**Hand-over after the visit to the robotics dealer**

The dealer supplies universities and survey firms that build mapping and navigation robots. Their customers lose months making something that drives, so they want a ready four-wheel-drive robot chassis, with battery, motor control and a receiver for their hand radios, to bolt their own equipment on. They expect to take 300 a year.

**What it must do**
- Carry 20 kg on a flat deck, at up to 2 m/s.
- Climb 30 degrees with that load, in short stretches.
- Run 7 hours at 1 m/s on one charge.
- Turn on the spot between shelves and on garden paths.
- Cross 20 mm steps at 1 m/s, loaded, with all wheels pulling.
- Keep 30 mm under the body with the full load, even with a wheel on a bump.

**Limits**
- At most 550 mm long, 420 wide and 280 high, antenna included.
- At most 17 kg without load. One person lifts it into a car by its ends.
- Paving, gravel and wet grass. The wheels will throw up water and grit, but nobody drives it in rain.

**What it must fit**
- Payload frames: four M4 screws on 178 x 192 mm.
- Laser scanner: four M3 screws on a 41 mm square, with two 3 mm pegs 66 mm apart.
- Users' equipment: 24 V at 5 A, and 12 V at 10 A in total.
- A stop button that someone walking behind can hit. It must take power off the motors.

**Money and making**
Works cost should stay near 1,200 euros. We are a small metalworking shop. There is no budget for dies or moulds of its own, and one fitter has to put each robot together with hand tools. The dealer's workshop will do repairs, so a flat tyre or a dead motor mustn't mean stripping the whole robot.

The designer's answer:

**What the load asks of each wheel**

I allow 15 kg for the robot, so 35 kg loaded, or 86 N a wheel. On 30 degrees, wheels of 76 mm radius need 35 × 9.81 × sin 30° × 0.076 = 13 N m between them. The load leans back: with the common centre of gravity 150 mm up, the rear pair bears 0.5 + 150 × tan 30° / 276 = 0.81 of the weight, so each rear wheel needs 5.3 N m.

Top speed is 2 / 0.076 = 26.3 rad/s, or 251 rpm.

**Turning by skidding**

Steered wheels would need steering pivots and an actuator besides the drive. Roller wheels turn without scrubbing, but grip badly on wet grass. I drive left and right sides at different speeds instead, and keep the wheelbase (276 mm) shorter than the track (324 mm). At friction 0.8 a spot turn then takes 0.8 × 86 × 138/213 × 0.076 = 3.4 N m a wheel.

**Four motors in 420 mm of width**

One motor a side, with a chain to both wheels, would need 6.5 N m on the slope. A bought 42 mm planetary gearmotor gives 3.3 N m rated and 6 N m peak, and runs free at 290 rpm, so I use four. Each is 118 mm long with its encoder. Laid across the body in opposed pairs, they end 4.5 mm short of the centreline. Bevel gearboxes would let them lie lengthwise, but add cost at every corner.

**Keeping the wheel upright over a step**

Four wheels fixed to a stiff body lift one off uneven ground, just when the slope needs its pull. Each wheel therefore gets its own suspension. A single swinging arm, 62 mm long, would tilt the wheel by 23 degrees over its 24 mm of travel. Two equal arms, 33 mm apart, let motor and wheel rise together without tilting.

The shock stands on the lower outer pivot and leans 29 degrees. Its 6 N/mm spring acts as about 3.7 N/mm at the wheel, so the payload's 49 N a wheel sinks the body 13 mm. That leaves 6 mm to the bump stop.

The arms are 2.5 mm stainless channels, because their reamed bush seats stay bare in the spray. They also take the drive's twist. I estimate about 210 MPa at peak torque, against a yield of 230, still to be tested. Wheels locked at speed would twist them harder: at friction 0.8 the leading pair bears 0.5 + 0.8 × 150 / 276 = 0.93 of the weight, or 160 N a wheel, which gives 0.8 × 160 × 0.076 = 9.7 N m. That would be about 340 MPa, so the arms need thicker sheet or a stronger steel before release.

**Taking weight off the gearbox shaft**

A wheel put straight on the 8 mm shaft would bend it at the gearbox face with 86 × 39.5 mm plus 52 N of side thrust × 76 mm, or 7.3 N m. That is 146 MPa in a steady turn, before any knock or keyway. Instead, a C45 stub axle runs in two sealed 20 × 32 × 7 bearings, 14 mm apart between centres. The outer one carries about 460 N in that turn. A hexagonal sleeve, keyed to the shaft, floats in the axle with 0.2 mm of play and passes torque only.

The motor mount, bearing housing and hub are 6061 aluminium, turned from bar. The mount's spigot and pilot bore are cut in one chucking, so gearbox and bearings share an axis without a casting or its pattern.

**A steel frame inside, light panels outside**

Moulded or pressed shells would load their tools onto only 300 robots a year. Load-bearing panels would have to come off for every repair. So a welded frame carries the loads, and thin panels close it.

The frame is 2.5 mm S235, laser-cut and folded. This steel takes a 2 mm inside bend and pressed-in nuts. Tabs in slots locate the bulkheads, lugs and nut towers in the welding jig. The carriers that hold the motors are S355, bent at a 4 mm radius. Deck, covers and side plates are 5052 aluminium, powder coated. Both covers share the same folds; the rear one only gains three holes for the controls.

The payload's screw holes lie 4 mm inboard of the end frames' roofs, so its weight enters the roofs near their edges and passes through them to the ribs that hold the shocks.

Each bumper bar stands on two posts. If one person hangs the whole 150 N on one bar, each post puts 75 N × 31 mm = 2.3 N m into the cover. A 5 mm backing plate, 46 mm tall, spreads it.

**Battery, boards and leads**

The bought 22.2 V, 9 Ah pack holds 200 Wh, so 7 hours allow 28 W on average. It lies low between the bulkheads, under a folded bridge that carries the controller and the radio receiver. The driver and power boards lie on either side. Four motors at their 9.9 A limit draw 40 A; the pack gives 60, but the 30 A drive fuse bears 40 only briefly.

The stop button opens the stop relay and the motor relays, so two contacts in series part each motor from the battery. It sits on the rear slope, clear of the bumper.

Each corner's motor and encoder leads pass the bulkhead through a 16 mm hole. Their plugs go through first, then a slit grommet and a tie close round the leads. Polycarbonate sheets shut the bulkheads' windows against spray. Wheels, dampers, bearings, bushes and switches are bought too; the springs are wound in the shop.

**Putting it together and getting back in**

Nuts are pressed in, and the frame is welded and coated. The fitter builds each corner on the bench, slides it in from the side and fixes it with three bolts from the robot's end. Boards, battery, side plates, wheels, covers and deck follow.

A wheel comes off inflated, by one centre screw. The rim's own four screws stay locked. Four deck screws open the electronics. For a dead motor, both wheels on its side come off, because they hide two of the side plate's screws. The side plate, the end cover and the deck follow, since the motor's leads are plugged in under the deck.

**Check against the brief**

The model doesn't have three things that are needed before release: the 24 V converter, the radio stop and the brakes. Its arms must be made stronger too.

- Payload 20 kg: met with the load centred; the springs keep 6 mm of travel, or under 5 with the missing parts aboard. How far off centre it may stand has to be worked out.
- 2 m/s: met on the flat with a full pack, at whose 25.2 V the motors run free at 304 rpm against the 251 needed. At its average 22.2 V that falls to 268, so speed late in the charge is to be tested.
- 30 degrees: to be tested. It takes 5.3 N m of 6 with a flat load, but one that raises the common centre of gravity to 200 mm takes all 6. If the brakes, the 24 V converter and the radio stop bring the robot to 17 kg, these become 5.6 and 6.3, and the higher load is then too much for the motors, so stronger ones of the same speed are needed. A motor held above its rated 3.3 N m overheats and trips its cut-out.
- 7 hours at 1 m/s: to be tested against the 28 W. Four brakes, at a guessed 5 W each, would take 20 of it, so once open they must be held at half voltage, for a quarter of the power. That leaves 23 W, from which the users' equipment also draws. The outlets' full 240 W would empty the pack within an hour, so the dealer must say what that equipment draws on average.
- Turning on the spot: met in short turns, with 3.4 N m of the 6 peak; on grippy paving that is just over the rating, so longer turns are to be tested.
- 20 mm steps, loaded: to be tested. The bump stops will be hit. A kerb taken square at 0.5 m/s may bend the arms, so the stronger ones must be sized for it.
- 30 mm under the body: met standing loaded, with 40 less the tyres' squash; not shown on a bump. The bump stops leave 34 and a hard knock 31.5, so the squash must be measured, and the buffers lengthened if it exceeds 1.5.
- Size: met; 484 × 378 × 245 mm of 550 × 420 × 280, and 382 wide when the arms pass level.
- 17 kg: to be tested. I specify 15 kg, from my sum of the pieces. That leaves about 2 kg for the brakes, the 24 V converter, the radio stop's receiver and any thicker arms, so the first robot must be weighed.
- Lifting by the ends: to be tested.
- Deck patterns: met in position, at 178 × 192, 41 and 66 mm. The scanner's screws need nuts under the deck, so four M3 lock nuts must still be added to the box. Holes of 3 mm would leave its pegs no play, even less once coated. They are therefore 3 + 0.2 for the coat + 0.2 of play = 3.4 mm, and that fit is to be tested.
- Outlets: 12 V at 10 A is provided; 24 V at 5 A is missed. The 24 V outlet gives its 5 A at the battery's own voltage, 25.2 V full and 22.2 V on average. Before release it needs a 120 W buck-boost converter to hold 24 V, which adds cost and heat. Its place, cooling and fuse have to be worked out. Heat on the power board is to be tested.
- Stop button: missed. It takes power off the motors, but sits less than 200 mm above the ground, too low to hit while walking behind. Before release the robot therefore needs a hand-held radio stop that opens the same relays, also when its signal fails. Which receiver it takes, where that sits and how it is wired have to be worked out. There is no holding brake either, and I estimate that the loaded robot creeps at 0.15 m/s on 10 degrees. Before release each motor needs a spring-applied brake that holds the load on 30 degrees when power goes or a cut-out trips, but closes only once the robot has slowed, to spare the arms. Only 9 mm lie between opposed motors, and the width limit allows 38 more, so its place has to be worked out.
- Spray: to be tested; I claim no sealing rating. The motors and encoders lie outside the bulkheads, and need covers if water gets in.
- Repairs: met for a flat tyre, by one screw; a motor still means opening one side, one end and the deck, with 18 panel screws. The dealer has yet to say whether that will do.
- One fitter with hand tools: to be tested; bearings, bushes and nuts also need a press, so the shop must fit those first.
- 1,200 euros: not costed yet, which must be done before release. Folded sheet, shared cover folds, turned bar and bought drive parts serve it; the brakes, the 24 V converter and the radio stop add to it.

One smaller point stays open. The encoder caps pass the frame's spine by under 2 mm at full droop. If welding scatter can use that up, the spine must be cut back there.

design.py (build123d, millimetres) builds the pieces and their assembly, and ends with product, the parts list, where each made piece names the folder of its shop programs. Its other words: bodies: what moves as one, the first standing still; joins: how the copies of a body hold; joints: a tree, each at 0 in the pose drawn; stops: copies that meet at the end of a range; loops: pins that close a linkage; rolls: how it runs on the floor; springs: their two ends; cables: drawn only; order: each copy with the way it comes from, and how far; show: about six seconds of the product at work; along: threaded on before the wire is fixed; carries: the load of its use; yearly: how many are made in a year; spec: the ratings, loads, sizes and flows of such a product; drives: what moves each axis; tools: tool points with their payload. Part 1 of 2:

FILE: design.py
"""Road wheel version: a four-wheel-drive robot chassis on parallel-arm suspension. x forward, y left, z up."""
import math

from build123d import *

LENGTH, WIDTH, HEIGHT = 484, 378, 189

# Body. Sizes that end in _X or _Y are measured from the middle of the robot, those in _Z from the ground.
BODY_X, BODY_Y = 205, 121
TOP_Z, SHOULDER_Z, CHIN_Z, BELLY_Z = 188, 142, 72, 53
SLOPE = 40  # of the covers, above and below their upright face
PANEL_T, PANEL_R, DECK_T, SEAM = 2, 2, 3, 0.5
INNER_Y = BODY_Y - PANEL_T
M3_CLEAR, M4_CLEAR, M5_CLEAR = 3.4, 4.5, 5.5
PANEL_HOLE = 5  # for M4: takes up the coat, and the scatter of bends and welds
SCREW_Y, DECK_SCREW_X, TOP_SCREW_X, FACE_SCREW_Z = 108.5, 110, 136.5, 103
TAB_SCREW, BULKHEAD_SCREW = (141.5, 177.5), (83, 150.5)  # x, z in the side plates
FLOOR_SCREW = (100, 66)  # behind the tyres
AXLE_SLOT_W, AXLE_SLOT_Z = 62, 129  # in the side plates

# Deck
DECK_X = 123
LOAD_HOLE_GRID = (178, 192)
LOAD_NOTCH_R = 6  # the frame's roof is notched round the M4 clinch nuts under the load holes
SCANNER_X, SCANNER_GRID, SCANNER_PEG_D, SCANNER_PEG_SPAN = 41.5, 41, 3.4, 66  # holes for 3 mm pegs: 0.2 for the coat, 0.2 of play
RING_AT, RING_HOLE, RING_BORE, RING_D, RING_LIP = (-22, 0), 20, 16, 26, 3.5
ANTENNA_AT, SPARE_SMA_AT = (-64, -86), (-50, -86)
SMA_HOLE, SMA_THREAD, SMA_AF, SMA_NUT_H, SMA_RISE = 6.7, 6.35, 8, 2, 9  # SMA bulkhead socket, 1/4-36 UNS; the hole is 6.5 once coated
ANTENNA_FOOT, ANTENNA_NUT_H, ANTENNA_NECK, ANTENNA_H, ANTENNA_D, ANTENNA_TIP_D = 4, 8, 8, 56, 10.5, 6.5

BAR_D, BAR_L, BAR_Z, BAR_EDGE = 12, 240, 112, 0.5
BAR_X = (LENGTH - BAR_D) / 2
POST_D, POST_L, POST_Y = 10, 27, 80
BAR_THREAD_L, BAR_DRILL_L, BAR_SCREW_L = 8.4, 9.5, 40
BACKING, BACKING_T, BACKING_PLAY = (46, 12), 5, 1.5  # behind the cover at each post

# Wheels: 6 x 2 inch pneumatic tyre on a split rim
AXLE_X, AXLE_Z = 138, 76
TYRE_R, TYRE_W = AXLE_Z, 54
TOP_SPEED = 2000  # mm a second
WHEEL_Y = (WIDTH - TYRE_W) / 2
TREAD_PITCHES, TREAD_DEPTH, TREAD_SHOULDER = 28, 3, 18
RIM_T, RIM_BORE = 1.5, 39
RIM_BEAD, RIM_WELL = [(46, 19), (44, 19), (42.3, 16), (42, 12.5)], [(39.5, 10.5), (35.5, 0)]  # r, z on the tyre's side: lip and bead seat, then the step down to the dish
RIM_PCD, RIM_SCREW_L = 54, 12
TUBE_R, TUBE_SECTION, TUBE_WALL = 56, (25, 40), 1.2
VALVE_D, VALVE_TIP_L, VALVE_CAP_D, VALVE_CAP_L = 6.5, 7, 9, 10
VALVE_PATH = [(31.5, 31.5, 6.5), (18.5, 18.5, 6.5), (15, 4.5, 13)]
CORNERS = {"front right": (1, -1), "front left": (1, 1), "rear left": (-1, 1), "rear right": (-1, -1)}
WHEEL_TURN, HUB_QUARTERS = (-4, 0, 0, -9), (0, 0, 0, 1)

# Gearmotor, 42 mm planetary: lengths from the gearbox's face
MOTOR_FACE_Y = 122.5
GEARBOX_D, GEARBOX_L, CAN_D, CAN_L, ENCODER_D, ENCODER_L = 42, 40, 41.8, 66, 30, 12
PILOT_D, PILOT_L, MOTOR_PCD, MOTOR_THREAD_L, MOTOR_SCREW_L = 25, 2.5, 35, 8, 10
SHAFT_D, SHAFT_L = 8, 22
KEY_W, KEY_L, KEY_END, KEY_RISE, KEYWAY_DEPTH = 3, 16, 2, 1.2, 1.4  # DIN 6885 A 3 x 3 x 16

# Welded frame of 2.5 mm plate
FRAME_T, FRAME_R, TAB_W, TAB_PLAY = 2.5, 2, 14, 0.3
FRAME_Y = INNER_Y - FRAME_T - FRAME_R  # flat width, up to where a side flange begins to bend
FLOOR_Z, FRAME_TOP_Z = BELLY_Z + FRAME_T, TOP_Z - PANEL_T
ROOF_Z = FRAME_TOP_Z - FRAME_T
CLINCH_HOLE, CLINCH_D, CLINCH_H, CLINCH_SHANK, CLINCH_EDGE = 5.4, 7.9, 2, 0.9, 6.5
TONGUE_X, TONGUE_Y, MOTOR_SLOT_W, MOTOR_SLOT_Y = 178, 54, 39, 2
FOOT_X, WINDOW_Y, WINDOW_Z, WINDOW_R = 168, 70, (65, 102, 112, 167), 6
EYE_BOLT_WAY, EYE_BOLT_WAY_Y = (36, 48), 74  # slot in the slope, through which a shock's top bolt goes in
BULKHEAD_X, BULKHEAD_TAB_Y, BULKHEAD_FLANGE_Z = 93, 70, (125, 178)
BULKHEAD_WINDOWS = [(-104, -57, 66, 173), (57, 104, 66, 173), (-41, 41, 66, 120), (-41, 41, 152, 173)]  # y from, to, z from, to; they save weight
SPLASH_T, SPLASH_LAP = 0.5, 6  # the sheet that shuts them, and how far it laps over their edges
GROMMET_Y, GROMMET_Z, GROMMET_HOLE, GROMMET_BORE, GROMMET_D, GROMMET_LIP = 14, 136, 16, 12, 21, 2  # every plug passes the bare hole
GROMMET_BARB, GROMMET_CONE = 0.7, 3
TAIL_D, TAIL_L = 14, 5  # the grommet's sleeve
TIE_W, TIE_T, TIE_HEAD = 2.5, 1, (5, 3.6, 4.7)  # cable tie 2.5 x 100
LUG_GAP, LUG_Y, LUG_TAB_Y, LUG_EDGE, LUG_NECK_W = 52, 45.5, 30, 7.5, 40
LUG_WINDOWS = [(6, 24, 120, 148), (7, 34, 66, 106)]  # y from, to, z from, to; the leads pass through the first
SPINE_WINDOW, TOWER_Y, TOWER_TAB_Y, TOWER_DEPTH, TOWER_EAR_R = (28, 80), 78, 40, 8, 6.5

# Suspension: two equal arms across the body
ARM_L, ARM_DROP, ARM_RISE = 62, 15, 33  # between pivots; degrees below level at rest; upper arm above the lower
DROOP, BUMP = 5, 19  # wheel travel; a hard knock squeezes the buffer for 2.5 more, and the motor and the side plate leave room for that
ARM_W, ARM_BEND_Z, ARM_EYE_R, ARM_GAP = 49.2, 6.5, 8.5, 22  # the bends begin so far above the pivots
LOWER_T, LOWER_WEB, UPPER_T, UPPER_WEB = 2.5, 35, 2.5, 14  # sheet, and from the inner pivot to where the arm forks round the shock
OUTER_PIVOT = (97, AXLE_Z + 31)  # y, z of the lower arm's pivot on the carrier
INNER_PIVOT = (OUTER_PIVOT[0] - ARM_L * math.cos(math.radians(ARM_DROP)), OUTER_PIVOT[1] + ARM_L * math.sin(math.radians(ARM_DROP)))
LUG_TOP_Z = INNER_PIVOT[1] + ARM_RISE + LUG_EDGE
CARRIER_Y, CARRIER_BELOW, CARRIER_ABOVE = 111.5, 26, 5.5  # inside of its web; below the axle; above the upper pivot
CARRIER_HEEL, CARRIER_EDGE, CARRIER_HOLE_D = 11, 7, 26
CARRIER_R = 4  # inside its bends: its steel is stronger than the frame's, and bends less tightly
BUSH_BORE, BUSH_D, BUSH_L, BUSH_FLANGE_D, BUSH_FLANGE_T = 8, 10, 5.5, 15, 1
SLEEVE_D, SLEEVE_BORE, SLEEVE_EDGE = BUSH_BORE - 0.07, 4.2, 0.5  # h9 once it is hard anodised
SLEEVE_PLAY, PIVOT_HOLE = 0.3, 4.3  # a sleeve slides in between its cheeks, and its bolt then draws them onto it
SPACER_D, SPACER_BORE, SPACER_L = 12, 8.1, 16
PIVOT_BOLT_L, EYE_BOLT_L = 65, 16

# Coil-over shock: lengths from the eye of each half
SHOCK_TOP = (60, 174)  # y, z
EYE_D, EYE_W, EYE_GAP = 12.5, 7, 7.6
DAMPER_D, DAMPER_BORE, DAMPER_FROM, DAMPER_TO, DAMPER_THREAD_TO, DAMPER_ROOM = 14, 11, 9, 40, 26, (11, 36)
ROD_D, PISTON_L, SEAT_D, SEAT_AT, SEAT_T, BUFFER_D = 4, 3, 20, 14, 2, 10
COLLAR_D, COLLAR_H, COLLAR_AT = 20, 3, 18
SPRING_WIRE, SPRING_D, SPRING_COILS, SPRING_FREE = 2, 19, 5.5, 49.5  # 6 N/mm: 20 kg on the deck sink the body 13

# Wheel bearing: a stub axle in two sealed 6804-2RS, whose outer rings are shut in between the motor mount's spigot and the housing's lip.
# Weight and side thrust go from there into the carrier, and none into the gearbox. Lengths from the gearbox's face
BEARING_BORE, BEARING_D, BEARING_W, BEARING_AT, BEARING_GAP, END_PLAY = 20, 32, 7, 7, 7, 0.1
INNER_RING_D, OUTER_RING_BORE = 23.8, 24.2
BEARING_SEAT_D, JOURNAL_D, SPIGOT_D = BEARING_D + 0.02, BEARING_BORE + 0.01, BEARING_D - 0.02  # H7, k5, g6
COLLAR_FROM, COLLAR_TO, BEARING_END = BEARING_AT + BEARING_W, BEARING_AT + BEARING_W + BEARING_GAP, BEARING_AT + 2 * BEARING_W + BEARING_GAP
MOUNT_D, MOUNT_PCD, MOUNT_SCREW_L, MOUNT_BORE, MOUNT_WALL, EDGE = 58, 50, 25, GEARBOX_D + 0.4, 5, 0.5
MOUNT_FROM = CARRIER_Y + FRAME_T - MOTOR_FACE_Y
MOTOR_SCREW_SEAT, MOTOR_SCREW_POCKET_D = 2.6, 8.2
HOUSING_D, HOUSING_FLANGE_T, LIP_BORE, LIP_T = 40, 8, 29, 1.6
HOUSING_END = BEARING_END + END_PLAY + LIP_T
# A hexagonal sleeve, keyed on the gearbox's shaft, floats in the axle's socket: it passes torque and nothing else
DRIVE_AF, DRIVE_PLAY, DRIVE_FROM, DRIVE_L, DRIVE_BORE = 14, 0.2, PILOT_L + EDGE, 19.5, SHAFT_D + 0.02
SOCKET_PILOT_D, SOCKET_TO, CHIP_ROOM = 14.5, DRIVE_FROM + DRIVE_L + EDGE, 1.5
# The hub sits on the axle's hexagon, and its centre screw draws it against the outer bearing
AXLE_FROM, AXLE_END, AXLE_AF, AXLE_CORNER_D, HUB_PLAY, HUB_CORNER_R = BEARING_AT - EDGE, 35.5, 17, 18.6, 0.06, 1.5
HUB_FLANGE_D, HUB_FLANGE_T, HUB_SCREW_L = 64, 7.5, 16
HUB_SEAT = WHEEL_Y - RIM_T - MOTOR_FACE_Y
# The hub's face, in the middle of the rim
HUB_FACE_D, HUB_END = RIM_BORE - 0.2, HUB_SEAT + 2 * RIM_T - EDGE
HUB_PEG_D, HUB_PEG_PCD, HUB_PEG_L = 4, 21, 2.5

# Battery, its bridge and the boards
BATTERY, PAD_T, PAD_GAP = (116, 72, 60), 4, 2.7  # the pads are squeezed by a third
BRIDGE_T, BRIDGE_FOOT_X, BRIDGE_LIP, BRIDGE_PLAY = PANEL_T, 82, 18, 0.5
BRIDGE_X, BRIDGE_Y = BATTERY[0] / 2 + BRIDGE_PLAY + BRIDGE_T, BATTERY[1] / 2 + BRIDGE_PLAY - PANEL_R
BRIDGE_Z = FLOOR_Z + BATTERY[2] + 2 * PAD_GAP + BRIDGE_T
STUD_X, STUD_Y, STUD_L = 74, 26, 12
STANDOFF_D, STANDOFF_L, BOARD_T, BOARD_HOLE, BOARD_EDGE, BOARD_R = 4.2, 10, 2, 3.2, 4.5, 3
LONG_BOARD, LONG_BOARD_Y, CONTROLLER = (164, 70), 76, (96, 62)
RECEIVER, RECEIVER_Z = (24, 36, 12), 100
# Sockets that the harness plugs into, from the middle of their board
DRIVER_SOCKETS = {"front left": (42, -16.5), "front right": (8, -16.5), "rear right": (-26, -16.5), "rear left": (-60, -16.5), "supply": (76, 13), "control": (69, -12), "coils": (77, -18)}
POWER_SOCKETS = {"battery": (44, 24), "drive": (72, 12), "coils": (76, -21), "controller": (-30, 29), "stop": (-42, 29), "switch": (-54, 29), "charge": (-66, 27)}
CONTROLLER_SOCKETS = {"front right": (41, -12), "front left": (41, 12), "rear left": (-41, 15), "rear right": (-41, -15), "receiver": (-41, 0), "control": (-9, 24), "supply": (-28.5, -25)}
POLE_GAP, PLUG_H = 7.2, 4  # between the poles of an XT60; where a lead ends in its socket

# Controls on the rear cover: y, and the hole that each takes with 0.2 for the coat
CONTROL_Z, STOP_UP = 90, 14.5  # switch and socket on the upright face; the stop button so far up the slope, clear of the bumper, for a palm from above or behind
STOP_Y, STOP_HOLE, SWITCH_Y, SWITCH_HOLE, CHARGE_Y, CHARGE_HOLE, CHARGE_FLATS = 30, 16.4, -58, 20.2, -22, 12.4, 11.4
STOP_RISE, STOP_HEAD_H, STOP_TRAVEL, STOP_DEPTH, SWITCH_DEPTH, SWITCH_TIP, CHARGE_DEPTH = 21, 11.5, 4, 20, 14, 10, 14

UP, DOWN = (Align.CENTER, Align.CENTER, Align.MIN), (Align.CENTER, Align.CENTER, Align.MAX)
SIDES = (1, -1)


def tan(angle):
    return math.tan(math.radians(angle))


def end_outline(inset, low_z):
    """Corners (x, z) of the body's front end from the top down, taken inset below the outer skin and ending at low_z."""
    top = (BODY_X - (TOP_Z - SHOULDER_Z) / tan(SLOPE) - inset * tan(SLOPE / 2), TOP_Z - inset)
    shoulder = (BODY_X - inset, SHOULDER_Z - inset * tan(45 - SLOPE / 2))
    chin = (BODY_X - inset, CHIN_Z + inset * tan(45 - SLOPE / 2))
    return [top, shoulder, chin, (chin[0] - (chin[1] - low_z) / tan(SLOPE), low_z)]


def cover_screws():
    """Seats of the eight screws on the front cover, z pointing out of it: top strip, slope, face and chin."""
    top, shoulder, chin, low = (Vector(x, 0, z) for x, z in end_outline(0, BELLY_Z))
    seats = [(Vector(TOP_SCREW_X, 0, TOP_Z), 0), ((top + shoulder) / 2, SLOPE), (Vector(BODY_X, 0, FACE_SCREW_Z), 90), ((chin + low) / 2, 180 - SLOPE)]
    return [Location(at + Vector(0, side * SCREW_Y, 0), (0, tilt, 0)) for at, tilt in seats for side in SIDES]


def side_screws(x, z):
    """Seats of a pair of screws on the two side plates."""
    return [Location((x, side * BODY_Y, z), (-90 * side, 0, 0)) for side in SIDES]


def deck_screws():
    return [Location((DECK_SCREW_X, side * SCREW_Y, HEIGHT)) for side in SIDES]


def bar_screws():
    return [Location((BODY_X, side * POST_Y, BAR_Z), (0, 90, 0)) for side in SIDES]


def load_holes():
    return [(sx * LOAD_HOLE_GRID[0] / 2, sy * LOAD_HOLE_GRID[1] / 2) for sx in SIDES for sy in SIDES]


def stop_seat():
    """Seat of the stop button on the rear cover's slope, before that cover is turned half round."""
    return Location((BODY_X, -STOP_Y, SHOULDER_Z), (0, SLOPE, 0)) * Pos(-STOP_UP, 0, 0)


def board_holes(size):
    return [(sx * (size[0] / 2 - BOARD_EDGE), sy * (size[1] / 2 - BOARD_EDGE)) for sx in SIDES for sy in SIDES]


def arm_turn(lift):
    """Degrees that the arms rise from rest when the wheel is lifted by so much."""
    return ARM_DROP - math.degrees(math.asin(math.sin(math.radians(ARM_DROP)) - lift / ARM_L))


def shock_line(lift):
    """Length between the shock's eyes, and its lean from upright, when the wheel is lifted by so much."""
    across = INNER_PIVOT[0] + ARM_L * math.cos(math.radians(ARM_DROP - arm_turn(lift))) - SHOCK_TOP[0]
    down = SHOCK_TOP[1] - OUTER_PIVOT[1] - lift
    return math.hypot(across, down), math.degrees(math.atan2(across, down))


SHOCK_L, SHOCK_LEAN = shock_line(0)
SPRING_FITTED = SHOCK_L - COLLAR_AT - SEAT_AT


def folded(points, thickness, radius):
    """Section of a folded sheet: one face runs through points, the metal lies to its right, bends have that inner radius."""
    face = [Vector(p) for p in points]
    ways = [(b - a).normalized() for a, b in zip(face, face[1:])]
    before, after = [ways[0], *ways], [*ways, ways[-1]]
    back = [p + Vector((a + b).Y, -(a + b).X) * (thickness / (1 + a.dot(b))) for p, a, b in zip(face, before, after)]
    with BuildSketch() as section:
        with BuildLine():
            Polyline(*face, *back[::-1], close=True)
        make_face()
        for p, q, a, b in zip(face[1:-1], back[1:-1], ways, ways[1:]):
            outside, inside = (p, q) if a.cross(b).Z < 0 else (q, p)
            fillet(section.vertices().sort_by_distance(inside)[0], radius)
            fillet(section.vertices().sort_by_distance(outside)[0], radius + thickness)
    return section.sketch


def channel(half_width, web, edge, thickness, radius):
    """Section of a U, by its outside: the web lies at one height, the flanges' edges at another."""
    points = [(-half_width, edge), (-half_width, web), (half_width, web), (half_width, edge)]
    return folded(points if web > edge else points[::-1], thickness, radius)


def turned(points):
    """Half section (r, z) of a round piece."""
    with BuildSketch(Plane.XZ) as section:
        with BuildLine():
            Polyline(*points, close=True)
        make_face()
    return section.sketch


def hexagon(across_flats, bore=0):
    with BuildSketch() as shape:
        RegularPolygon(across_flats / 2, 6, major_radius=False)
        if bore:
            Circle(bore / 2, mode=Mode.SUBTRACT)
    return shape.sketch


# ---- Panels and bumpers ----

def make_side_plate():
    end = end_outline(0, BELLY_Z)
    with BuildPart() as plate:
        with BuildSketch() as flat:
            Polygon(*[(-x, z) for x, z in end], *end[::-1], align=None)
            with Locations((AXLE_X, BELLY_Z), (-AXLE_X, BELLY_Z)):
                SlotOverall(2 * (AXLE_SLOT_Z - BELLY_Z), AXLE_SLOT_W, rotation=90, mode=Mode.SUBTRACT)
            fillet([v for v in flat.vertices() if abs(v.Y - AXLE_SLOT_Z + AXLE_SLOT_W / 2) > 1], PANEL_R + PANEL_T)
            with Locations(*[(side * x, z) for x, z in (TAB_SCREW, BULKHEAD_SCREW, FLOOR_SCREW) for side in SIDES]):
                Circle(PANEL_HOLE / 2, mode=Mode.SUBTRACT)
        extrude(amount=PANEL_T)
    return plate.part


def make_deck():
    with BuildPart() as deck:
        with BuildSketch():
            RectangleRounded(2 * DECK_X, 2 * (INNER_Y - SEAM), 1)
            with GridLocations(2 * DECK_SCREW_X, 2 * SCREW_Y, 2, 2):
                Circle(PANEL_HOLE / 2, mode=Mode.SUBTRACT)
            with Locations(*load_holes()):
                Circle(CLINCH_HOLE / 2, mode=Mode.SUBTRACT)
            with Locations((SCANNER_X, 0)):
                with GridLocations(SCANNER_GRID, SCANNER_GRID, 2, 2):
                    Circle(M3_CLEAR / 2, mode=Mode.SUBTRACT)
                with GridLocations(SCANNER_PEG_SPAN, 0, 2, 1):
                    Circle(SCANNER_PEG_D / 2, mode=Mode.SUBTRACT)
            with Locations(RING_AT):
                Circle(RING_HOLE / 2, mode=Mode.SUBTRACT)
            with Locations(ANTENNA_AT, SPARE_SMA_AT):
                Circle(SMA_HOLE / 2, mode=Mode.SUBTRACT)
        extrude(amount=DECK_T)
    return deck.part


def make_front_cover():
    with BuildPart() as cover:
        extrude(Plane.XZ * folded([(DECK_X + SEAM, TOP_Z), *end_outline(0, BELLY_Z)], PANEL_T, PANEL_R), amount=INNER_Y - SEAM, both=True)
        with Locations(*cover_screws()):
            Hole(PANEL_HOLE / 2, 2 * PANEL_T)
        with Locations(*bar_screws()):
            Hole(M4_CLEAR / 2, 2 * PANEL_T)
    return cover.part


def make_rear_cover():
    """The front cover with holes for the controls; it is fitted turned half round."""
    with BuildPart() as cover:
        add(make_front_cover())
        with BuildSketch(Plane.YZ.offset(BODY_X)):
            with Locations((-CHARGE_Y, CONTROL_Z)):
                Circle(CHARGE_HOLE / 2)
                Rectangle(CHARGE_HOLE, CHARGE_FLATS, mode=Mode.INTERSECT)
            with Locations((-SWITCH_Y, CONTROL_Z)):
                Circle(SWITCH_HOLE / 2)
        extrude(amount=-PANEL_T, mode=Mode.SUBTRACT)
        with Locations(stop_seat()):
            Hole(STOP_HOLE / 2, PANEL_T)
    return cover.part


def make_bumper_bar():
    with BuildPart() as bar:
        Cylinder(BAR_D / 2, BAR_L)
        chamfer(bar.edges().filter_by(GeomType.CIRCLE), BAR_EDGE)
        with Locations(*[Location((BAR_D / 2, 0, side * POST_Y), (0, 90, 0)) for side in SIDES]):
            Hole(2, BAR_DRILL_L)  # M4
    return bar.part


def make_bumper_post():
    with BuildPart() as post:
        Cylinder(POST_D / 2, POST_L, align=UP)
        Hole(M4_CLEAR / 2)
        with Locations((0, 0, BAR_X - BODY_X)):
            Cylinder(BAR_D / 2, 2 * POST_D, rotation=(90, 0, 0), mode=Mode.SUBTRACT)  # saddle for the bar
    return post.part


def make_backing_plate():
    """Spreads a post's moment over the cover when the robot is lifted by its bumper."""
    with BuildPart() as plate:
        with BuildSketch():
            SlotOverall(*BACKING)
            Circle(M4_CLEAR / 2, mode=Mode.SUBTRACT)
        extrude(amount=BACKING_T)
    return plate.part


# ---- Welded frame ----

def make_floor():
    pan_x = FLOOR_SCREW[0] + CLINCH_EDGE
    with BuildPart() as floor:
        extrude(Plane.YZ * channel(INNER_Y, BELLY_Z, FLOOR_SCREW[1] + CLINCH_EDGE, FRAME_T, FRAME_R), amount=pan_x, both=True)
        with BuildSketch(Plane.XY.offset(BELLY_Z)):
            RectangleRounded(2 * TONGUE_X, 2 * TONGUE_Y, WINDOW_R)
            with GridLocations(2 * AXLE_X, 2 * TONGUE_Y, 2, 2):
                RectangleRounded(MOTOR_SLOT_W, 2 * (TONGUE_Y - MOTOR_SLOT_Y), WINDOW_R, mode=Mode.SUBTRACT)  # the motors dip through here
        extrude(amount=FRAME_T)
        with BuildSketch(Plane.XY.offset(BELLY_Z)):
            with GridLocations(2 * BULKHEAD_X + FRAME_T, 2 * BULKHEAD_TAB_Y, 2, 2):
                Rectangle(FRAME_T + TAB_PLAY, TAB_W + TAB_PLAY)
            with GridLocations(2 * AXLE_X, 0, 2, 1):
                with GridLocations(LUG_GAP + FRAME_T, 2 * LUG_TAB_Y, 2, 2):
                    Rectangle(FRAME_T + TAB_PLAY, TAB_W + TAB_PLAY)
            with GridLocations(0, 2 * LONG_BOARD_Y, 1, 2):
                with Locations(*board_holes(LONG_BOARD)):
                    Circle(STANDOFF_D / 2)
            with GridLocations(2 * STUD_X, 2 * STUD_Y, 2, 2):
                Circle(2)  # M4 clinch studs
        extrude(amount=FRAME_T, mode=Mode.SUBTRACT)
        with Locations(*side_screws(*FLOOR_SCREW), *side_screws(-FLOOR_SCREW[0], FLOOR_SCREW[1])):
            Hole(CLINCH_HOLE / 2, 2 * FRAME_T)
    return floor.part


def make_end_frame():
    """Follows the inside of a cover from the bulkhead's top round to the floor, and carries the nuts for the screws of the cover, the deck and the side plates' ends."""
    with BuildPart() as frame:
        extrude(Plane.XZ * folded([(BULKHEAD_X, FRAME_TOP_Z), *end_outline(PANEL_T, FLOOR_Z), (FOOT_X, FLOOR_Z)], FRAME_T, FRAME_R), amount=FRAME_Y, both=True)
        tabs = channel(INNER_Y, FRAME_TOP_Z, TAB_SCREW[1] - CLINCH_EDGE, FRAME_T, FRAME_R)
        extrude(Plane.YZ.offset(TAB_SCREW[0]) * tabs, amount=CLINCH_EDGE - EDGE, both=True)
        top, shoulder, chin, low = (Vector(x, 0, z) for x, z in end_outline(PANEL_T, FLOOR_Z))
        for corner, far, z, tilt in zip((chin, chin, shoulder, shoulder), (low, shoulder, chin, top), WINDOW_Z, (180 - SLOPE, 90, 90, SLOPE)):
            with BuildSketch(Plane(Location(corner, (0, tilt, 0)))):  # a window round the chin for the switch and socket, one round the shoulder for the stop button and the pivot bolts
                RectangleRounded(2 * (far - corner).length * (z - corner.Z) / (far.Z - corner.Z), 2 * WINDOW_Y, WINDOW_R)
            extrude(amount=-2 * FRAME_T, mode=Mode.SUBTRACT)
        way = shoulder + (top - shoulder) * (WINDOW_Z[-1] + WINDOW_R / 2 - shoulder.Z) / (top.Z - shoulder.Z)
        with BuildSketch(Plane(Location(way, (0, SLOPE, 0)))):
            with GridLocations(0, 2 * EYE_BOLT_WAY_Y, 1, 2):
                RectangleRounded(*EYE_BOLT_WAY, WINDOW_R)
        extrude(amount=-2 * FRAME_T, mode=Mode.SUBTRACT)
        with BuildSketch(Plane.XY.offset(ROOF_Z)):
            with Locations(*load_holes()):
                Circle(LOAD_NOTCH_R)
            with Locations(*[(AXLE_X - (EYE_GAP + FRAME_T) / 2, side * TOWER_TAB_Y) for side in SIDES]):
                Rectangle(FRAME_T + TAB_PLAY, TAB_W + TAB_PLAY)
        extrude(amount=FRAME_T, mode=Mode.SUBTRACT)
        with Locations(*cover_screws(), *deck_screws(), *side_screws(*TAB_SCREW)):
            Hole(CLINCH_HOLE / 2, DECK_T + FRAME_T)
        with BuildSketch(*[Plane(seat) for seat in bar_screws()]):  # the bumper's backing plates pass through
            SlotOverall(*[size + BACKING_PLAY for size in BACKING])
        extrude(amount=-2 * FRAME_T, mode=Mode.SUBTRACT)
    return frame.part


def make_bulkhead():
    outer_x = BULKHEAD_X + FRAME_T
    with BuildPart() as bulkhead:
        with BuildSketch(Plane.YZ.offset(BULKHEAD_X)):
            with Locations((0, (FLOOR_Z + ROOF_Z) / 2)):
                Rectangle(2 * FRAME_Y, ROOF_Z - FLOOR_Z)
            with Locations((BULKHEAD_TAB_Y, FLOOR_Z), (-BULKHEAD_TAB_Y, FLOOR_Z)):
                Rectangle(TAB_W, 2 * (FRAME_T - TAB_PLAY))
            ear_top = BULKHEAD_FLANGE_Z[0] - FRAME_T
            for y, z in ((INNER_Y - FRAME_T, FLOOR_Z + FRAME_R), (INNER_Y, FLOOR_SCREW[1] + CLINCH_EDGE + TAB_PLAY)):  # ears shut the gaps to the floor's flanges and the side plates
                with Locations((0, (z + ear_top) / 2)):
                    Rectangle(2 * (y - TAB_PLAY), ear_top - z)
        extrude(amount=FRAME_T)
        flanges = Plane((0, 0, BULKHEAD_FLANGE_Z[1]), (0, 1, 0), (0, 0, -1)) * channel(INNER_Y, outer_x, BULKHEAD_SCREW[0] - CLINCH_EDGE, FRAME_T, FRAME_R)
        extrude(flanges, amount=BULKHEAD_FLANGE_Z[1] - BULKHEAD_FLANGE_Z[0], dir=(0, 0, -1))
        with BuildSketch(Plane.YZ.offset(BULKHEAD_X)):
            for y0, y1, z0, z1 in BULKHEAD_WINDOWS:
                with Locations(((y0 + y1) / 2, (z0 + z1) / 2)):
                    RectangleRounded(y1 - y0, z1 - z0, WINDOW_R)
            with Locations((GROMMET_Y, GROMMET_Z), (-GROMMET_Y, GROMMET_Z)):
                Circle(GROMMET_HOLE / 2)
        extrude(amount=FRAME_T, mode=Mode.SUBTRACT)
        with Locations(*side_screws(*BULKHEAD_SCREW)):
            Hole(CLINCH_HOLE / 2, 2 * FRAME_T)
    return bulkhead.part


def make_splash_sheet():
    """Sticks on the bulkhead, and keeps what the tyres throw up out of the electronics bay. Drawn flat, x across the robot."""
    _, y, low, high = BULKHEAD_WINDOWS[1]
    with BuildPart() as sheet:
        with BuildSketch():
            with Locations((0, (low + high) / 2)):
                RectangleRounded(2 * (y + SPLASH_LAP), high - low + 2 * SPLASH_LAP, WINDOW_R)
            with Locations((GROMMET_Y, GROMMET_Z), (-GROMMET_Y, GROMMET_Z)):
                Circle(GROMMET_HOLE / 2, mode=Mode.SUBTRACT)
        extrude(amount=SPLASH_T)
    return sheet.part


def pivot_lug(neck_z, hole, corner_r=0):
    """Carries the inner pivots of a left and a right pair of arms; its neck is welded to the end frame. Drawn flat, x across the robot."""
    y, z = INNER_PIVOT
    with BuildPart() as lug:
        with BuildSketch() as flat:
            with Locations((0, (FLOOR_Z + LUG_TOP_Z) / 2)):
                Rectangle(2 * LUG_Y, LUG_TOP_Z - FLOOR_Z)
            if corner_r:
                fillet(flat.vertices().group_by(Axis.Y)[-1], corner_r)
            with Locations((0, (LUG_TOP_Z + neck_z) / 2)):
                Rectangle(LUG_NECK_W, neck_z - LUG_TOP_Z)
            fillet([v for v in flat.vertices() if abs(v.Y - LUG_TOP_Z) < 0.01 and abs(abs(v.X) - LUG_NECK_W / 2) < 0.01], FRAME_T)
            with Locations((LUG_TAB_Y, FLOOR_Z), (-LUG_TAB_Y, FLOOR_Z)):
                Rectangle(TAB_W, 2 * (FRAME_T - TAB_PLAY))
            with Locations((0, z + ARM_RISE / 2)):
                with GridLocations(2 * y, ARM_RISE, 2, 2):
                    Circle(hole / 2, mode=Mode.SUBTRACT)
            for y0, y1, z0, z1 in LUG_WINDOWS:
                with Locations(*[(side * (y0 + y1) / 2, (z0 + z1) / 2) for side in SIDES]):
                    RectangleRounded(y1 - y0, z1 - z0, WINDOW_R, mode=Mode.SUBTRACT)
        extrude(amount=FRAME_T)
    return lug.part


def make_inner_lug():
    """Holds the pivots' nuts. Its two flanges are welded to the bulkhead, and make a box with it that takes the wheels' knocks from ahead."""
    reach = AXLE_X - LUG_GAP / 2 - FRAME_T - BULKHEAD_X - FRAME_T
    with BuildPart() as lug:
        with BuildSketch(Plane.XZ.offset(-FLOOR_Z)):
            add(channel(LUG_Y + FRAME_R + FRAME_T, FRAME_T, -reach, FRAME_T, FRAME_R))
            Rectangle(2 * LUG_Y, 4 * FRAME_T, mode=Mode.SUBTRACT)
        extrude(amount=LUG_TOP_Z - FLOOR_Z, dir=(0, 1, 0))
        add(pivot_lug(ROOF_Z, CLINCH_HOLE))
    return lug.part


def make_outer_lug():
    """Reaches up to the end frame's slope."""
    top = end_outline(PANEL_T + FRAME_T, FLOOR_Z)[0]
    return pivot_lug(top[1] - (AXLE_X + LUG_GAP / 2 + FRAME_T - top[0]) * tan(SLOPE), PIVOT_HOLE, LUG_EDGE)


def make_spine():
    """Braces two lugs against each other and the floor. Drawn flat, x along the robot from the axle."""
    with BuildPart() as spine:
        with BuildSketch():
            with Locations((0, (FLOOR_Z + LUG_TOP_Z) / 2)):
                Rectangle(LUG_GAP, LUG_TOP_Z - FLOOR_Z)
                SlotOverall(SPINE_WINDOW[1], SPINE_WINDOW[0], rotation=90, mode=Mode.SUBTRACT)
        extrude(amount=FRAME_T)
    return spine.part


def tower_rib(hole):
    """A rib under the roof with an ear for each shock. Drawn flat, x across the robot."""
    y, z = SHOCK_TOP
    with BuildPart() as tower:
        with BuildSketch() as flat:
            with Locations((0, ROOF_Z - TOWER_DEPTH / 2)):
                Rectangle(2 * TOWER_Y, TOWER_DEPTH)
            with Locations((y, z), (-y, z)):
                Circle(TOWER_EAR_R)
                Rectangle(2 * TOWER_EAR_R, ROOF_Z - z, align=(Align.CENTER, Align.MIN))
                Circle(hole / 2, mode=Mode.SUBTRACT)
            fillet([v for v in flat.vertices() if abs(v.Y - ROOF_Z + TOWER_DEPTH) < 0.01], FRAME_R / 2)
        extrude(amount=FRAME_T)
    return tower.part


def make_shock_tower():
    return tower_rib(PIVOT_HOLE)


def make_nut_tower():
    """Holds the nuts of the shocks' top bolts; two tabs locate it in the roof."""
    with BuildPart() as tower:
        add(tower_rib(CLINCH_HOLE))
        with Locations((TOWER_TAB_Y, ROOF_Z), (-TOWER_TAB_Y, ROOF_Z)):
            Box(TAB_W, 2 * (FRAME_T - TAB_PLAY), FRAME_T, align=UP)
    return tower.part


# ---- Suspension ----

def swing_arm(thickness, web):
    """Origin on the inner pivot, which runs along x; the outer pivot lies ARM_L along y."""
    top = ARM_BEND_Z + 2 * thickness
    with BuildPart() as arm:
        extrude(Plane.XZ.offset(ARM_EYE_R) * channel(ARM_W / 2, top, -ARM_EYE_R, thickness, thickness), amount=ARM_L + 2 * ARM_EYE_R, dir=(0, 1, 0))
        fillet(arm.edges().filter_by(Axis.X).group_by(Axis.Z)[0], ARM_EYE_R)
        with BuildSketch():
            with Locations((0, web + ARM_L)):
                SlotOverall(2 * ARM_L, ARM_GAP, rotation=90)  # the shock stands in this fork
        extrude(amount=top, mode=Mode.SUBTRACT)
        with Locations(*[Location((0, y, 0), (0, 90, 0)) for y in (0, ARM_L)]):
            Hole(BUSH_D / 2)  # H7
    return arm.part


def make_lower_arm():
    return swing_arm(LOWER_T, LOWER_WEB)


def make_upper_arm():
    return swing_arm(UPPER_T, UPPER_WEB)


def make_motor_carrier():
    """Origin on the axle at the inside of the web, y toward the wheel."""
    y, z = OUTER_PIVOT[0] - CARRIER_Y, OUTER_PIVOT[1] - AXLE_Z
    edge, top = y - CARRIER_EDGE, z + ARM_RISE + CARRIER_ABOVE
    with BuildPart() as carrier:
        extrude(Plane.XY.offset(-CARRIER_BELOW) * channel(LUG_GAP / 2 + FRAME_T, FRAME_T, edge, FRAME_T, CARRIER_R), amount=top + CARRIER_BELOW, dir=(0, 0, 1))
        with BuildSketch(Plane.YZ) as flange:
            Polygon((FRAME_T, -CARRIER_BELOW), (FRAME_T, top), (edge, top), (edge, z - CARRIER_EDGE), (-CARRIER_HEEL, -CARRIER_BELOW), align=None)
            fillet(flange.vertices().filter_by(lambda v: v.X < 0), CARRIER_EDGE / 2)
            with Locations((y, z), (y, z + ARM_RISE)):
                Circle(PIVOT_HOLE / 2, mode=Mode.SUBTRACT)
        extrude(amount=LUG_GAP, both=True, mode=Mode.INTERSECT)
        with BuildSketch(Plane.XZ):
            Circle(MOUNT_BORE / 2)  # the gearbox passes through
            with PolarLocations(MOUNT_PCD / 2, 4, 45):
                Circle(M4_CLEAR / 2)
            with Locations((0, z + ARM_RISE / 2)):
                Circle(CARRIER_HOLE_D / 2)
        extrude(amount=-FRAME_T, mode=Mode.SUBTRACT)
    return carrier.part


def sleeve(length):
    with BuildPart() as tube:
        Cylinder(SLEEVE_D / 2, length)
        chamfer(tube.edges().filter_by(GeomType.CIRCLE), SLEEVE_EDGE)
        Hole(SLEEVE_BORE / 2)
    return tube.part


def make_pivot_sleeve():
    return sleeve(LUG_GAP - SLEEVE_PLAY)


def make_eye_sleeve():
    return sleeve(EYE_GAP - SLEEVE_PLAY)


def make_eye_spacer():
    with BuildPart() as spacer:
        Cylinder(SPACER_D / 2, SPACER_L)
        chamfer(spacer.edges().filter_by(GeomType.CIRCLE), EDGE)
        Hole(SPACER_BORE / 2)
    return spacer.part


def make_flanged_bush():
    with BuildPart() as bush:
        revolve(turned([(BUSH_BORE / 2, BUSH_FLANGE_T), (BUSH_FLANGE_D / 2, BUSH_FLANGE_T), (BUSH_FLANGE_D / 2, 0), (BUSH_D / 2, 0), (BUSH_D / 2, BUSH_FLANGE_T - BUSH_L + 0.8),
                        (BUSH_D / 2 - 0.3, BUSH_FLANGE_T - BUSH_L), (BUSH_BORE / 2, BUSH_FLANGE_T - BUSH_L)]))
    return bush.part


def make_shock_body():
    """Origin in the top eye, which lies along x; the body hangs down z. The eye is a flatted ball, smaller than the thread's core, so that the collar passes over it."""
    with BuildPart() as body:
        with Locations((0, 0, -DAMPER_FROM)):
            Cylinder(DAMPER_D / 2, DAMPER_TO - DAMPER_FROM, align=DOWN)
        chamfer(body.edges().filter_by(GeomType.CIRCLE), EDGE)
        Cylinder(EYE_W / 2 - EDGE / 2, DAMPER_FROM, align=DOWN)
        with BuildSketch():
            Circle(EYE_D / 2)
            Rectangle(EYE_W, EYE_D, align=(Align.CENTER, Align.MIN), mode=Mode.INTERSECT)
        revolve(axis=Axis.X)
        Cylinder(BUSH_BORE / 2, EYE_W, rotation=(0, 90, 0), mode=Mode.SUBTRACT)
        with Locations((0, 0, -DAMPER_ROOM[0])):
            Cylinder(DAMPER_BORE / 2, DAMPER_ROOM[1] - DAMPER_ROOM[0], align=DOWN, mode=Mode.SUBTRACT)
            Cylinder(ROD_D / 2 + 0.03, DAMPER_TO, align=DOWN, mode=Mode.SUBTRACT)
    return body.part


def make_shock_rod():
    """Origin in the bottom eye. The piston meets the end of its bore at full droop."""
    piston = shock_line(-DROOP)[0] - DAMPER_ROOM[1]
    with BuildPart() as rod:
        revolve(turned([(0, SEAT_AT - 2 * SEAT_T), (EYE_W / 2, SEAT_AT - 2 * SEAT_T), (SEAT_D / 2, SEAT_AT - SEAT_T / 2), (SEAT_D / 2, SEAT_AT), (DAMPER_D / 2, SEAT_AT), (DAMPER_D / 2, SEAT_AT + SEAT_T),
                        (ROD_D / 2, SEAT_AT + SEAT_T), (ROD_D / 2, piston), (DAMPER_BORE / 2 - 0.03, piston), (DAMPER_BORE / 2 - 0.03, piston + PISTON_L), (0, piston + PISTON_L)]))
        Box(EYE_W, EYE_W, SEAT_AT - SEAT_T, align=UP)
        Cylinder(EYE_D / 2, EYE_W, rotation=(0, 90, 0))
        Cylinder(BUSH_BORE / 2, EYE_W, rotation=(0, 90, 0), mode=Mode.SUBTRACT)
    return rod.part


def make_shock_buffer():
    """Meets the shock's body at full bump."""
    with BuildPart() as buffer:
        Cylinder(BUFFER_D / 2, shock_line(BUMP)[0] - DAMPER_TO - SEAT_AT - SEAT_T, align=UP)
        Hole(ROD_D / 2)
    return buffer.part


def make_shock_collar():
    with BuildPart() as collar:
        Cylinder(COLLAR_D / 2, COLLAR_H, align=UP)
        Hole(DAMPER_D / 2)  # M14 x 1
        with PolarLocations(COLLAR_D / 2, 4):
            Box(2.4, 2.5, 2 * COLLAR_H, mode=Mode.SUBTRACT)
    return collar.part


def make_spring():
    with BuildPart() as spring:
        Cylinder(SPRING_D / 2, SPRING_FITTED, align=UP)
        Hole(SPRING_D / 2 - SPRING_WIRE)
    return spring.part


# ---- Wheel drive: z runs along the axle from the gearbox's face toward the wheel ----

def make_gearbox():
    with BuildPart() as box:
        Cylinder(GEARBOX_D / 2, GEARBOX_L, align=DOWN)
        chamfer(box.edges().filter_by(GeomType.CIRCLE), 0.4)
        Cylinder(PILOT_D / 2 - 0.02, PILOT_L, align=UP)
        with PolarLocations(MOTOR_PCD / 2, 4):
            Cylinder(2, MOTOR_THREAD_L, align=DOWN, mode=Mode.SUBTRACT)  # M4
        Cylinder(SHAFT_D / 2 + 0.03, 2 * MOTOR_THREAD_L, mode=Mode.SUBTRACT)
    return box.part


def make_motor():
    with BuildPart() as motor:
        with Locations((0, 0, -GEARBOX_L)):
            Cylinder(CAN_D / 2, CAN_L, align=DOWN)
        fillet(motor.edges().group_by(Axis.Z)[0], 1)
    return motor.part


def make_encoder():
    with BuildPart() as cap:
        with Locations((0, 0, -GEARBOX_L - CAN_L)):
            Cylinder(ENCODER_D / 2, ENCODER_L, align=DOWN)
        fillet(cap.edges().group_by(Axis.Z)[0], 1.5)
        with Locations((0, ENCODER_D / 2 - 2, -GEARBOX_L - CAN_L - ENCODER_L / 2)):
            Box(16, 6, 8)  # outlet of the motor's and the encoder's leads
    return cap.part


def make_output_shaft():
    """With the key that it is sold with."""
    with BuildPart() as shaft:
        with Locations((0, 0, SHAFT_L)):
            Cylinder(SHAFT_D / 2 - 0.005, SHAFT_L + MOTOR_THREAD_L, align=DOWN)
        chamfer(shaft.edges().group_by(Axis.Z)[-1], EDGE)
        with BuildSketch(Plane.YZ):
            with Locations((0, SHAFT_L - KEY_END - KEY_L / 2)):
                SlotOverall(KEY_L, KEY_W - 0.02, rotation=90)
        extrude(amount=SHAFT_D / 2 + KEY_RISE)
    return shaft.part


def mount_outline():
    """Outside of the motor mount (r, z), from the end of its spigot back to the carrier."""
    spigot, r = SPIGOT_D / 2, MOUNT_D / 2
    return [(spigot - EDGE, BEARING_AT), (spigot, BEARING_AT - EDGE), (spigot, MOUNT_WALL), (r - EDGE, MOUNT_WALL), (r, MOUNT_WALL - EDGE), (r, MOUNT_FROM + EDGE), (r - EDGE, MOUNT_FROM)]


def mount_socket():
    """Where the gearbox lies in it (r, z), from the mouth to the pilot's bore."""
    r, pilot = MOUNT_BORE / 2, PILOT_D / 2
    return [(r + EDGE, MOUNT_FROM), (r, MOUNT_FROM + EDGE), (r, 0), (pilot + EDGE, 0), (pilot, EDGE)]


def mount_mouth():
    """The spigot is relieved inside (r, z), so that it touches the bearing's outer ring only."""
    relief = (LIP_BORE - PILOT_D) / 2 - EDGE
    return [(PILOT_D / 2 + relief, BEARING_AT), (PILOT_D / 2, BEARING_AT - relief)]


def make_motor_mount():
    """Centres the gearbox by its pilot and the bearing housing by its seat; both are turned in one chucking."""
    with BuildPart() as mount:
        revolve(turned([*mount_outline(), *mount_socket(), *mount_mouth()[::-1]]))
        with Locations((0, 0, BEARING_AT)):
            with PolarLocations(MOTOR_PCD / 2, 4):
                CounterBoreHole(M4_CLEAR / 2, MOTOR_SCREW_POCKET_D / 2, BEARING_AT - MOTOR_SCREW_SEAT, BEARING_AT)
        with PolarLocations(MOUNT_PCD / 2, 4, 45):
            Hole(M4_CLEAR / 2)
    return mount.part


def housing_bore():
    """Inside of the bearing housing (r, z), from its mouth to the lip."""
    seat, lip = BEARING_SEAT_D / 2, LIP_BORE / 2
    return [(seat + EDGE, MOUNT_WALL), (seat, MOUNT_WALL + EDGE), (seat, BEARING_END + END_PLAY), (lip, BEARING_END + END_PLAY), (lip, HOUSING_END)]


def housing_outline():
    """Its outside (r, z), from the lip back to the flange's rim."""
    r, flange, back = HOUSING_D / 2, MOUNT_D / 2, MOUNT_WALL + HOUSING_FLANGE_T
    return [(r - EDGE, HOUSING_END), (r, HOUSING_END - EDGE), (r, back + 1), (r + 1, back), (flange - EDGE, back), (flange, back - EDGE)]


def make_bearing_housing():
    with BuildPart() as housing:
        revolve(turned([*housing_bore(), *housing_outline(), (MOUNT_D / 2, MOUNT_WALL + EDGE), (MOUNT_D / 2 - EDGE, MOUNT_WALL)]))
        with PolarLocations(MOUNT_PCD / 2, 4, 45):
            Hole(2)  # M4
    return housing.part


def axle_inner_end(journal_d=JOURNAL_D):
    """Outside of the stub axle (r, z), from its inner end to the collar."""
    r = journal_d / 2
    return [(r - EDGE, AXLE_FROM), (r, AXLE_FROM + EDGE), (r, COLLAR_FROM), (INNER_RING_D / 2, COLLAR_FROM)]


def axle_outer_end(journal_d=JOURNAL_D):
    """The same from its outer end. The journal stops short of the bearing's face, so that the hub bears on the ring."""
    r, corner, step = journal_d / 2, AXLE_CORNER_D / 2, BEARING_END - EDGE / 2
    return [(AXLE_AF / 2 - EDGE, AXLE_END), (corner, AXLE_END - 1), (corner, step), (r - EDGE, step), (r, step - EDGE), (r, COLLAR_TO), (INNER_RING_D / 2, COLLAR_TO)]


def axle_socket():
    """The bore (r, z) that the hexagon is broached in, from its mouth."""
    r = SOCKET_PILOT_D / 2
    return [(r + 1, AXLE_FROM), (r, AXLE_FROM + 1), (r, SOCKET_TO + CHIP_ROOM)]


def make_stub_axle():
    with BuildPart() as axle:
        revolve(turned([*axle_inner_end(), *axle_outer_end()[::-1], (2, AXLE_END), (2, SOCKET_TO + CHIP_ROOM), *axle_socket()[::-1]]))  # tapped M4
        extrude(Pos(0, 0, AXLE_FROM) * hexagon(DRIVE_AF + DRIVE_PLAY), amount=SOCKET_TO - AXLE_FROM, mode=Mode.SUBTRACT)
        with BuildSketch(Plane.XY.offset(AXLE_END)):
            Circle(BEARING_BORE / 2)
            add(hexagon(AXLE_AF), mode=Mode.SUBTRACT)
        extrude(amount=BEARING_END - EDGE / 2 - AXLE_END, mode=Mode.SUBTRACT)
    return axle.part

def make_drive_sleeve():
    flat, bore, end = DRIVE_AF / 2, DRIVE_BORE / 2, DRIVE_FROM + DRIVE_L
    with BuildPart() as drive:
        revolve(turned([(bore, DRIVE_FROM + EDGE), (bore + EDGE, DRIVE_FROM), (flat - EDGE, DRIVE_FROM), (flat + 2, DRIVE_FROM + 2 + EDGE),
                        (flat + 2, end - 2 - EDGE), (flat - EDGE, end), (bore + EDGE, end), (bore, end - EDGE)]))
        extrude(hexagon(DRIVE_AF), amount=end, mode=Mode.INTERSECT)
        Box(SHAFT_D / 2 + KEYWAY_DEPTH, KEY_W, end, align=(Align.MIN, Align.CENTER, Align.MIN), mode=Mode.SUBTRACT)
    return drive.part


def hub_outline():
    """Outside of the hub (r, z) from its boss, which bears on the inner ring, to the flange's rim."""
    boss, flange, back = INNER_RING_D / 2, HUB_FLANGE_D / 2, HUB_SEAT - HUB_FLANGE_T
    return [(boss, BEARING_END), (boss, back - 1), (boss + 1, back), (flange - EDGE, back), (flange, back + EDGE)]


def hub_face():
    """Wheel side of the hub (r, z), from its end back to the flange's rim."""
    spigot, flange = HUB_FACE_D / 2, HUB_FLANGE_D / 2
    return [(spigot - EDGE, HUB_END), (spigot, HUB_END - EDGE), (spigot, HUB_SEAT), (flange - EDGE, HUB_SEAT), (flange, HUB_SEAT - EDGE)]


def hub_mouth():
    """Lead-in of the hexagonal socket (r, z)."""
    return [(AXLE_CORNER_D / 2 + EDGE, BEARING_END), (AXLE_AF / 2 - EDGE, BEARING_END + 1)]


def make_hub():
    with BuildPart() as hub:
        revolve(turned([*hub_outline(), *hub_face()[::-1], (M4_CLEAR / 2, HUB_END), (M4_CLEAR / 2, BEARING_END + 1), *hub_mouth()[::-1]]))
        with BuildSketch(Plane.XY.offset(BEARING_END)) as socket:
            add(hexagon(AXLE_AF + HUB_PLAY))
            fillet(socket.vertices(), HUB_CORNER_R)
        extrude(amount=AXLE_END + EDGE - BEARING_END, mode=Mode.SUBTRACT)
        with Locations((0, 0, HUB_SEAT)):
            with PolarLocations(RIM_PCD / 2, 4):
                Hole(2.5, HUB_FLANGE_T)  # M5
        with Locations((0, 0, HUB_END)):
            with PolarLocations(HUB_PEG_PCD / 2, 3):
                Hole(HUB_PEG_D / 2, HUB_PEG_L)
    return hub.part


def make_bearing_inner_ring():
    with BuildPart() as ring:
        Cylinder(INNER_RING_D / 2, BEARING_W, align=UP)
        Hole(BEARING_BORE / 2)
    return ring.part


def make_bearing_outer_ring():
    with BuildPart() as ring:
        Cylinder(BEARING_D / 2, BEARING_W, align=UP)
        chamfer(ring.edges().filter_by(GeomType.CIRCLE), 0.3)
        Hole(OUTER_RING_BORE / 2)
    return ring.part


# ---- Wheel: z along the axle, from the joint between the rim's halves ----

def rim_half():
    with BuildPart() as rim:
        revolve(Plane.XZ * folded([*RIM_BEAD, *RIM_WELL, (RIM_BORE / 2, 0)], RIM_T, 1))
        with PolarLocations(RIM_PCD / 2, 4):
            Hole(M5_CLEAR / 2)
    return rim.part


def make_inner_rim():
    return rim_half()


def valve_hole():
    """Where the valve leaves the tube, z pointing along it toward the axle."""
    return Plane(VALVE_PATH[0], z_dir=Vector(VALVE_PATH[1]) - Vector(VALVE_PATH[0]))


def valve_mouth():
    return Plane(VALVE_PATH[2], z_dir=Vector(VALVE_PATH[2]) - Vector(VALVE_PATH[1]))


def make_outer_rim():
    with BuildPart() as rim:
        add(rim_half())
        with Locations(valve_hole()):
            Cylinder(VALVE_D / 2 + 0.5, 12, align=UP, mode=Mode.SUBTRACT)
    return rim.part


def tube_section(inset):
    with BuildSketch(Plane.XZ) as section:
        with Locations((TUBE_R, 0)):
            SlotOverall(TUBE_SECTION[1] - 2 * inset, TUBE_SECTION[0] - 2 * inset, rotation=90)
    return section.sketch


def tread_blocks():
    """One pitch of the tread, seen from outside (round the tyre, across it): two siped shoulder lugs and two hooked centre blocks."""
    lug = [(-2.5, 13), (10.5, 13), (10.5, 27), (7, 27), (7, 15.5), (5.7, 15.5), (5.7, 27), (2.3, 27), (2.3, 15.5), (1, 15.5), (1, 27), (-2.5, 27)]
    block = [(-3, 2.5), (2, 2.5), (3, -1), (6.5, -1), (8.5, 4.5), (5.5, 9), (-6.5, 9)]
    with BuildSketch() as pitch:
        with PolarLocations(0, 2):
            Polygon(*lug, align=None)
            Polygon(*block, align=None)
    return pitch.sketch


def make_tyre():
    base, half, shoulder = TYRE_R - TREAD_DEPTH, TYRE_W / 2, math.sqrt(TYRE_R ** 2 - TREAD_SHOULDER ** 2)
    wall = [(base, 0), (base - 0.5, 10.2), (base + 1.5, 10.5), (base + 1.3, 11.7), (base - 1, 12), (base - 4, 19)]  # crown, with a thin rib beside the lugs
    bead = [*RIM_BEAD, (TUBE_R, RIM_BEAD[-1][1] - 6), (TUBE_R, 0)]
    with BuildPart() as tread:
        with BuildSketch(Plane.XZ):
            with BuildLine():
                ThreePointArc((shoulder, -TREAD_SHOULDER), (TYRE_R, 0), (shoulder, TREAD_SHOULDER))
                for side in SIDES:
                    flank = [(r, side * z) for r, z in [(TYRE_R - 10, half - 1.2), (TYRE_R - 13, half - 5), (base - 3, 10), (base - 3, 0)]]
                    RadiusArc((shoulder, side * TREAD_SHOULDER), flank[0], -side * TREAD_SHOULDER)
                    Polyline(*flank)
            make_face()
        revolve(revolution_arc=4 * 360 / TREAD_PITCHES)
        extrude(Plane(Rot(0, 0, 2 * 360 / TREAD_PITCHES) * Plane.YZ.location) * tread_blocks(), amount=TYRE_R + 1, mode=Mode.INTERSECT)
    with BuildPart() as tyre:
        with BuildSketch(Plane.XZ):
            with BuildLine():
                Polyline(*wall)
                TangentArc((TUBE_R, half), wall[-1], tangent=(1, 0))
                TangentArc((TUBE_R, half), bead[0], tangent=(-1, 0))
                Polyline(*bead, wall[0])
            make_face()
            mirror(about=Plane.XZ)
        revolve()
        revolve(tube_section(0), mode=Mode.SUBTRACT)
        with PolarLocations(0, TREAD_PITCHES):
            add(tread.part)
    return tyre.part


def make_inner_tube():
    with BuildPart() as tube:
        revolve(tube_section(0))
        revolve(tube_section(TUBE_WALL), mode=Mode.SUBTRACT)
        with Locations(valve_hole()):
            Cylinder(VALVE_D / 2, 6, mode=Mode.SUBTRACT)
    return tube.part


def make_valve():
    with BuildPart() as valve:
        with BuildLine():
            FilletPolyline(*VALVE_PATH, radius=VALVE_D)
        with BuildSketch(valve_hole()):
            Circle(VALVE_D / 2)
        sweep()
        with Locations(valve_mouth()):
            Cylinder(VALVE_D / 2 - EDGE, VALVE_TIP_L, align=UP)
    return valve.part


def make_valve_cap():
    with BuildPart() as cap:
        with Locations(valve_mouth()):
            Cone(VALVE_CAP_D / 2, VALVE_CAP_D / 2 - 0.5, VALVE_CAP_L, align=UP)
            Cylinder(VALVE_D / 2 - EDGE, VALVE_TIP_L, align=UP, mode=Mode.SUBTRACT)
            with PolarLocations(VALVE_CAP_D / 2 + 0.3, 10):
                Cylinder(0.8, VALVE_CAP_L, align=UP, mode=Mode.SUBTRACT)
    return cap.part


# ---- Battery, boards and radio ----

def make_battery():
    with BuildPart() as pack:
        Box(*BATTERY, align=UP)
        fillet(pack.edges().filter_by(Axis.Y), 6)
    return pack.part


def make_battery_pad():
    with BuildPart() as pad:
        with BuildSketch():
            RectangleRounded(BATTERY[0] - 16, BATTERY[1] - 8, 4)
        extrude(amount=PAD_T)
    return pad.part


def make_battery_bridge():
    """A hat over the battery, with a lip down each side. It carries the controller."""
    foot = FLOOR_Z + BRIDGE_T
    with BuildPart() as bridge:
        hat = folded([(-BRIDGE_FOOT_X, foot), (-BRIDGE_X, foot), (-BRIDGE_X, BRIDGE_Z), (BRIDGE_X, BRIDGE_Z), (BRIDGE_X, foot), (BRIDGE_FOOT_X, foot)], BRIDGE_T, PANEL_R)
        extrude(Plane.XZ * hat, amount=BRIDGE_Y, both=True)
        extrude(Plane.YZ * channel(BRIDGE_Y + PANEL_R + BRIDGE_T, BRIDGE_Z, BRIDGE_Z - BRIDGE_LIP, BRIDGE_T, PANEL_R), amount=BRIDGE_X / 2, both=True)
        with Locations((0, 0, BRIDGE_Z)):
            with Locations(*board_holes(CONTROLLER)):
                Hole(STANDOFF_D / 2, BRIDGE_T)
        with Locations((0, 0, foot)):
            with GridLocations(2 * STUD_X, 2 * STUD_Y, 2, 2):
                Hole(PANEL_HOLE / 2, BRIDGE_T)
    return bridge.part


def bare_board(size):
    with BuildPart() as board:
        with BuildSketch():
            RectangleRounded(*size, BOARD_R)
            with Locations(*board_holes(size)):
                Circle(BOARD_HOLE / 2, mode=Mode.SUBTRACT)
        extrude(amount=BOARD_T)
    return board.part


def make_driver_board():
    return bare_board(LONG_BOARD)


def make_power_board():
    return bare_board(LONG_BOARD)


def make_controller_board():
    return bare_board(CONTROLLER)


def make_receiver():
    with BuildPart() as case:
        Box(*RECEIVER, align=UP)
        fillet(case.edges().filter_by(Axis.Z), 2)
    return case.part


def grommet(hole, bore, diameter, lip, panel):
    """A push-in ring: a round lip in front of the panel, a barbed cone behind it."""
    with BuildPart() as ring:
        revolve(turned([(bore / 2, lip), (diameter / 2, lip), (diameter / 2, 0), (hole / 2, 0), (hole / 2, -panel), (hole / 2 + GROMMET_BARB, -panel),
                        (hole / 2 - GROMMET_BARB, -panel - GROMMET_CONE), (bore / 2, -panel - GROMMET_CONE)]))
        fillet(ring.edges().group_by(Axis.Z)[-1], min(0.45 * (diameter - bore) / 2, 0.7 * lip))
    return ring.part


def make_cable_ring():
    return grommet(RING_HOLE, RING_BORE, RING_D, RING_LIP, DECK_T)


def make_grommet():
    """It is slit, and goes round the leads after their plugs have passed the bulkhead; its sleeve points into the bay. Drawn shut"""
    with BuildPart() as sleeved:
        add(grommet(GROMMET_HOLE, GROMMET_BORE, GROMMET_D, GROMMET_LIP, FRAME_T + SPLASH_T))
        Cylinder(TAIL_D / 2, GROMMET_LIP + TAIL_L, align=UP)
        Hole(GROMMET_BORE / 2)
    return sleeved.part


def make_cable_tie():
    """Squeezes a grommet's sleeve onto the leads, and so keeps their pull and flexing off the plugs."""
    r = TAIL_D / 2
    with BuildPart() as tie:
        with BuildSketch():
            Circle(r + TIE_T)
            Circle(r, mode=Mode.SUBTRACT)
        extrude(amount=TIE_W / 2, both=True)
        with Locations((0, r + TIE_HEAD[1] / 2)):
            Box(*TIE_HEAD)
    return tie.part


def make_antenna_socket():
    """Origin on top of the deck."""
    with BuildPart() as socket:
        extrude(Pos(0, 0, -DECK_T) * hexagon(SMA_AF), amount=-SMA_NUT_H)
        with Locations((0, 0, -DECK_T)):
            Cylinder(SMA_THREAD / 2, DECK_T + SMA_RISE, align=UP)
            Cylinder(2, 9, align=DOWN)  # ferrule on the coaxial lead
    return socket.part


def make_antenna_nut():
    with BuildPart() as nut:
        extrude(hexagon(SMA_AF, SMA_THREAD), amount=SMA_NUT_H)
    return nut.part
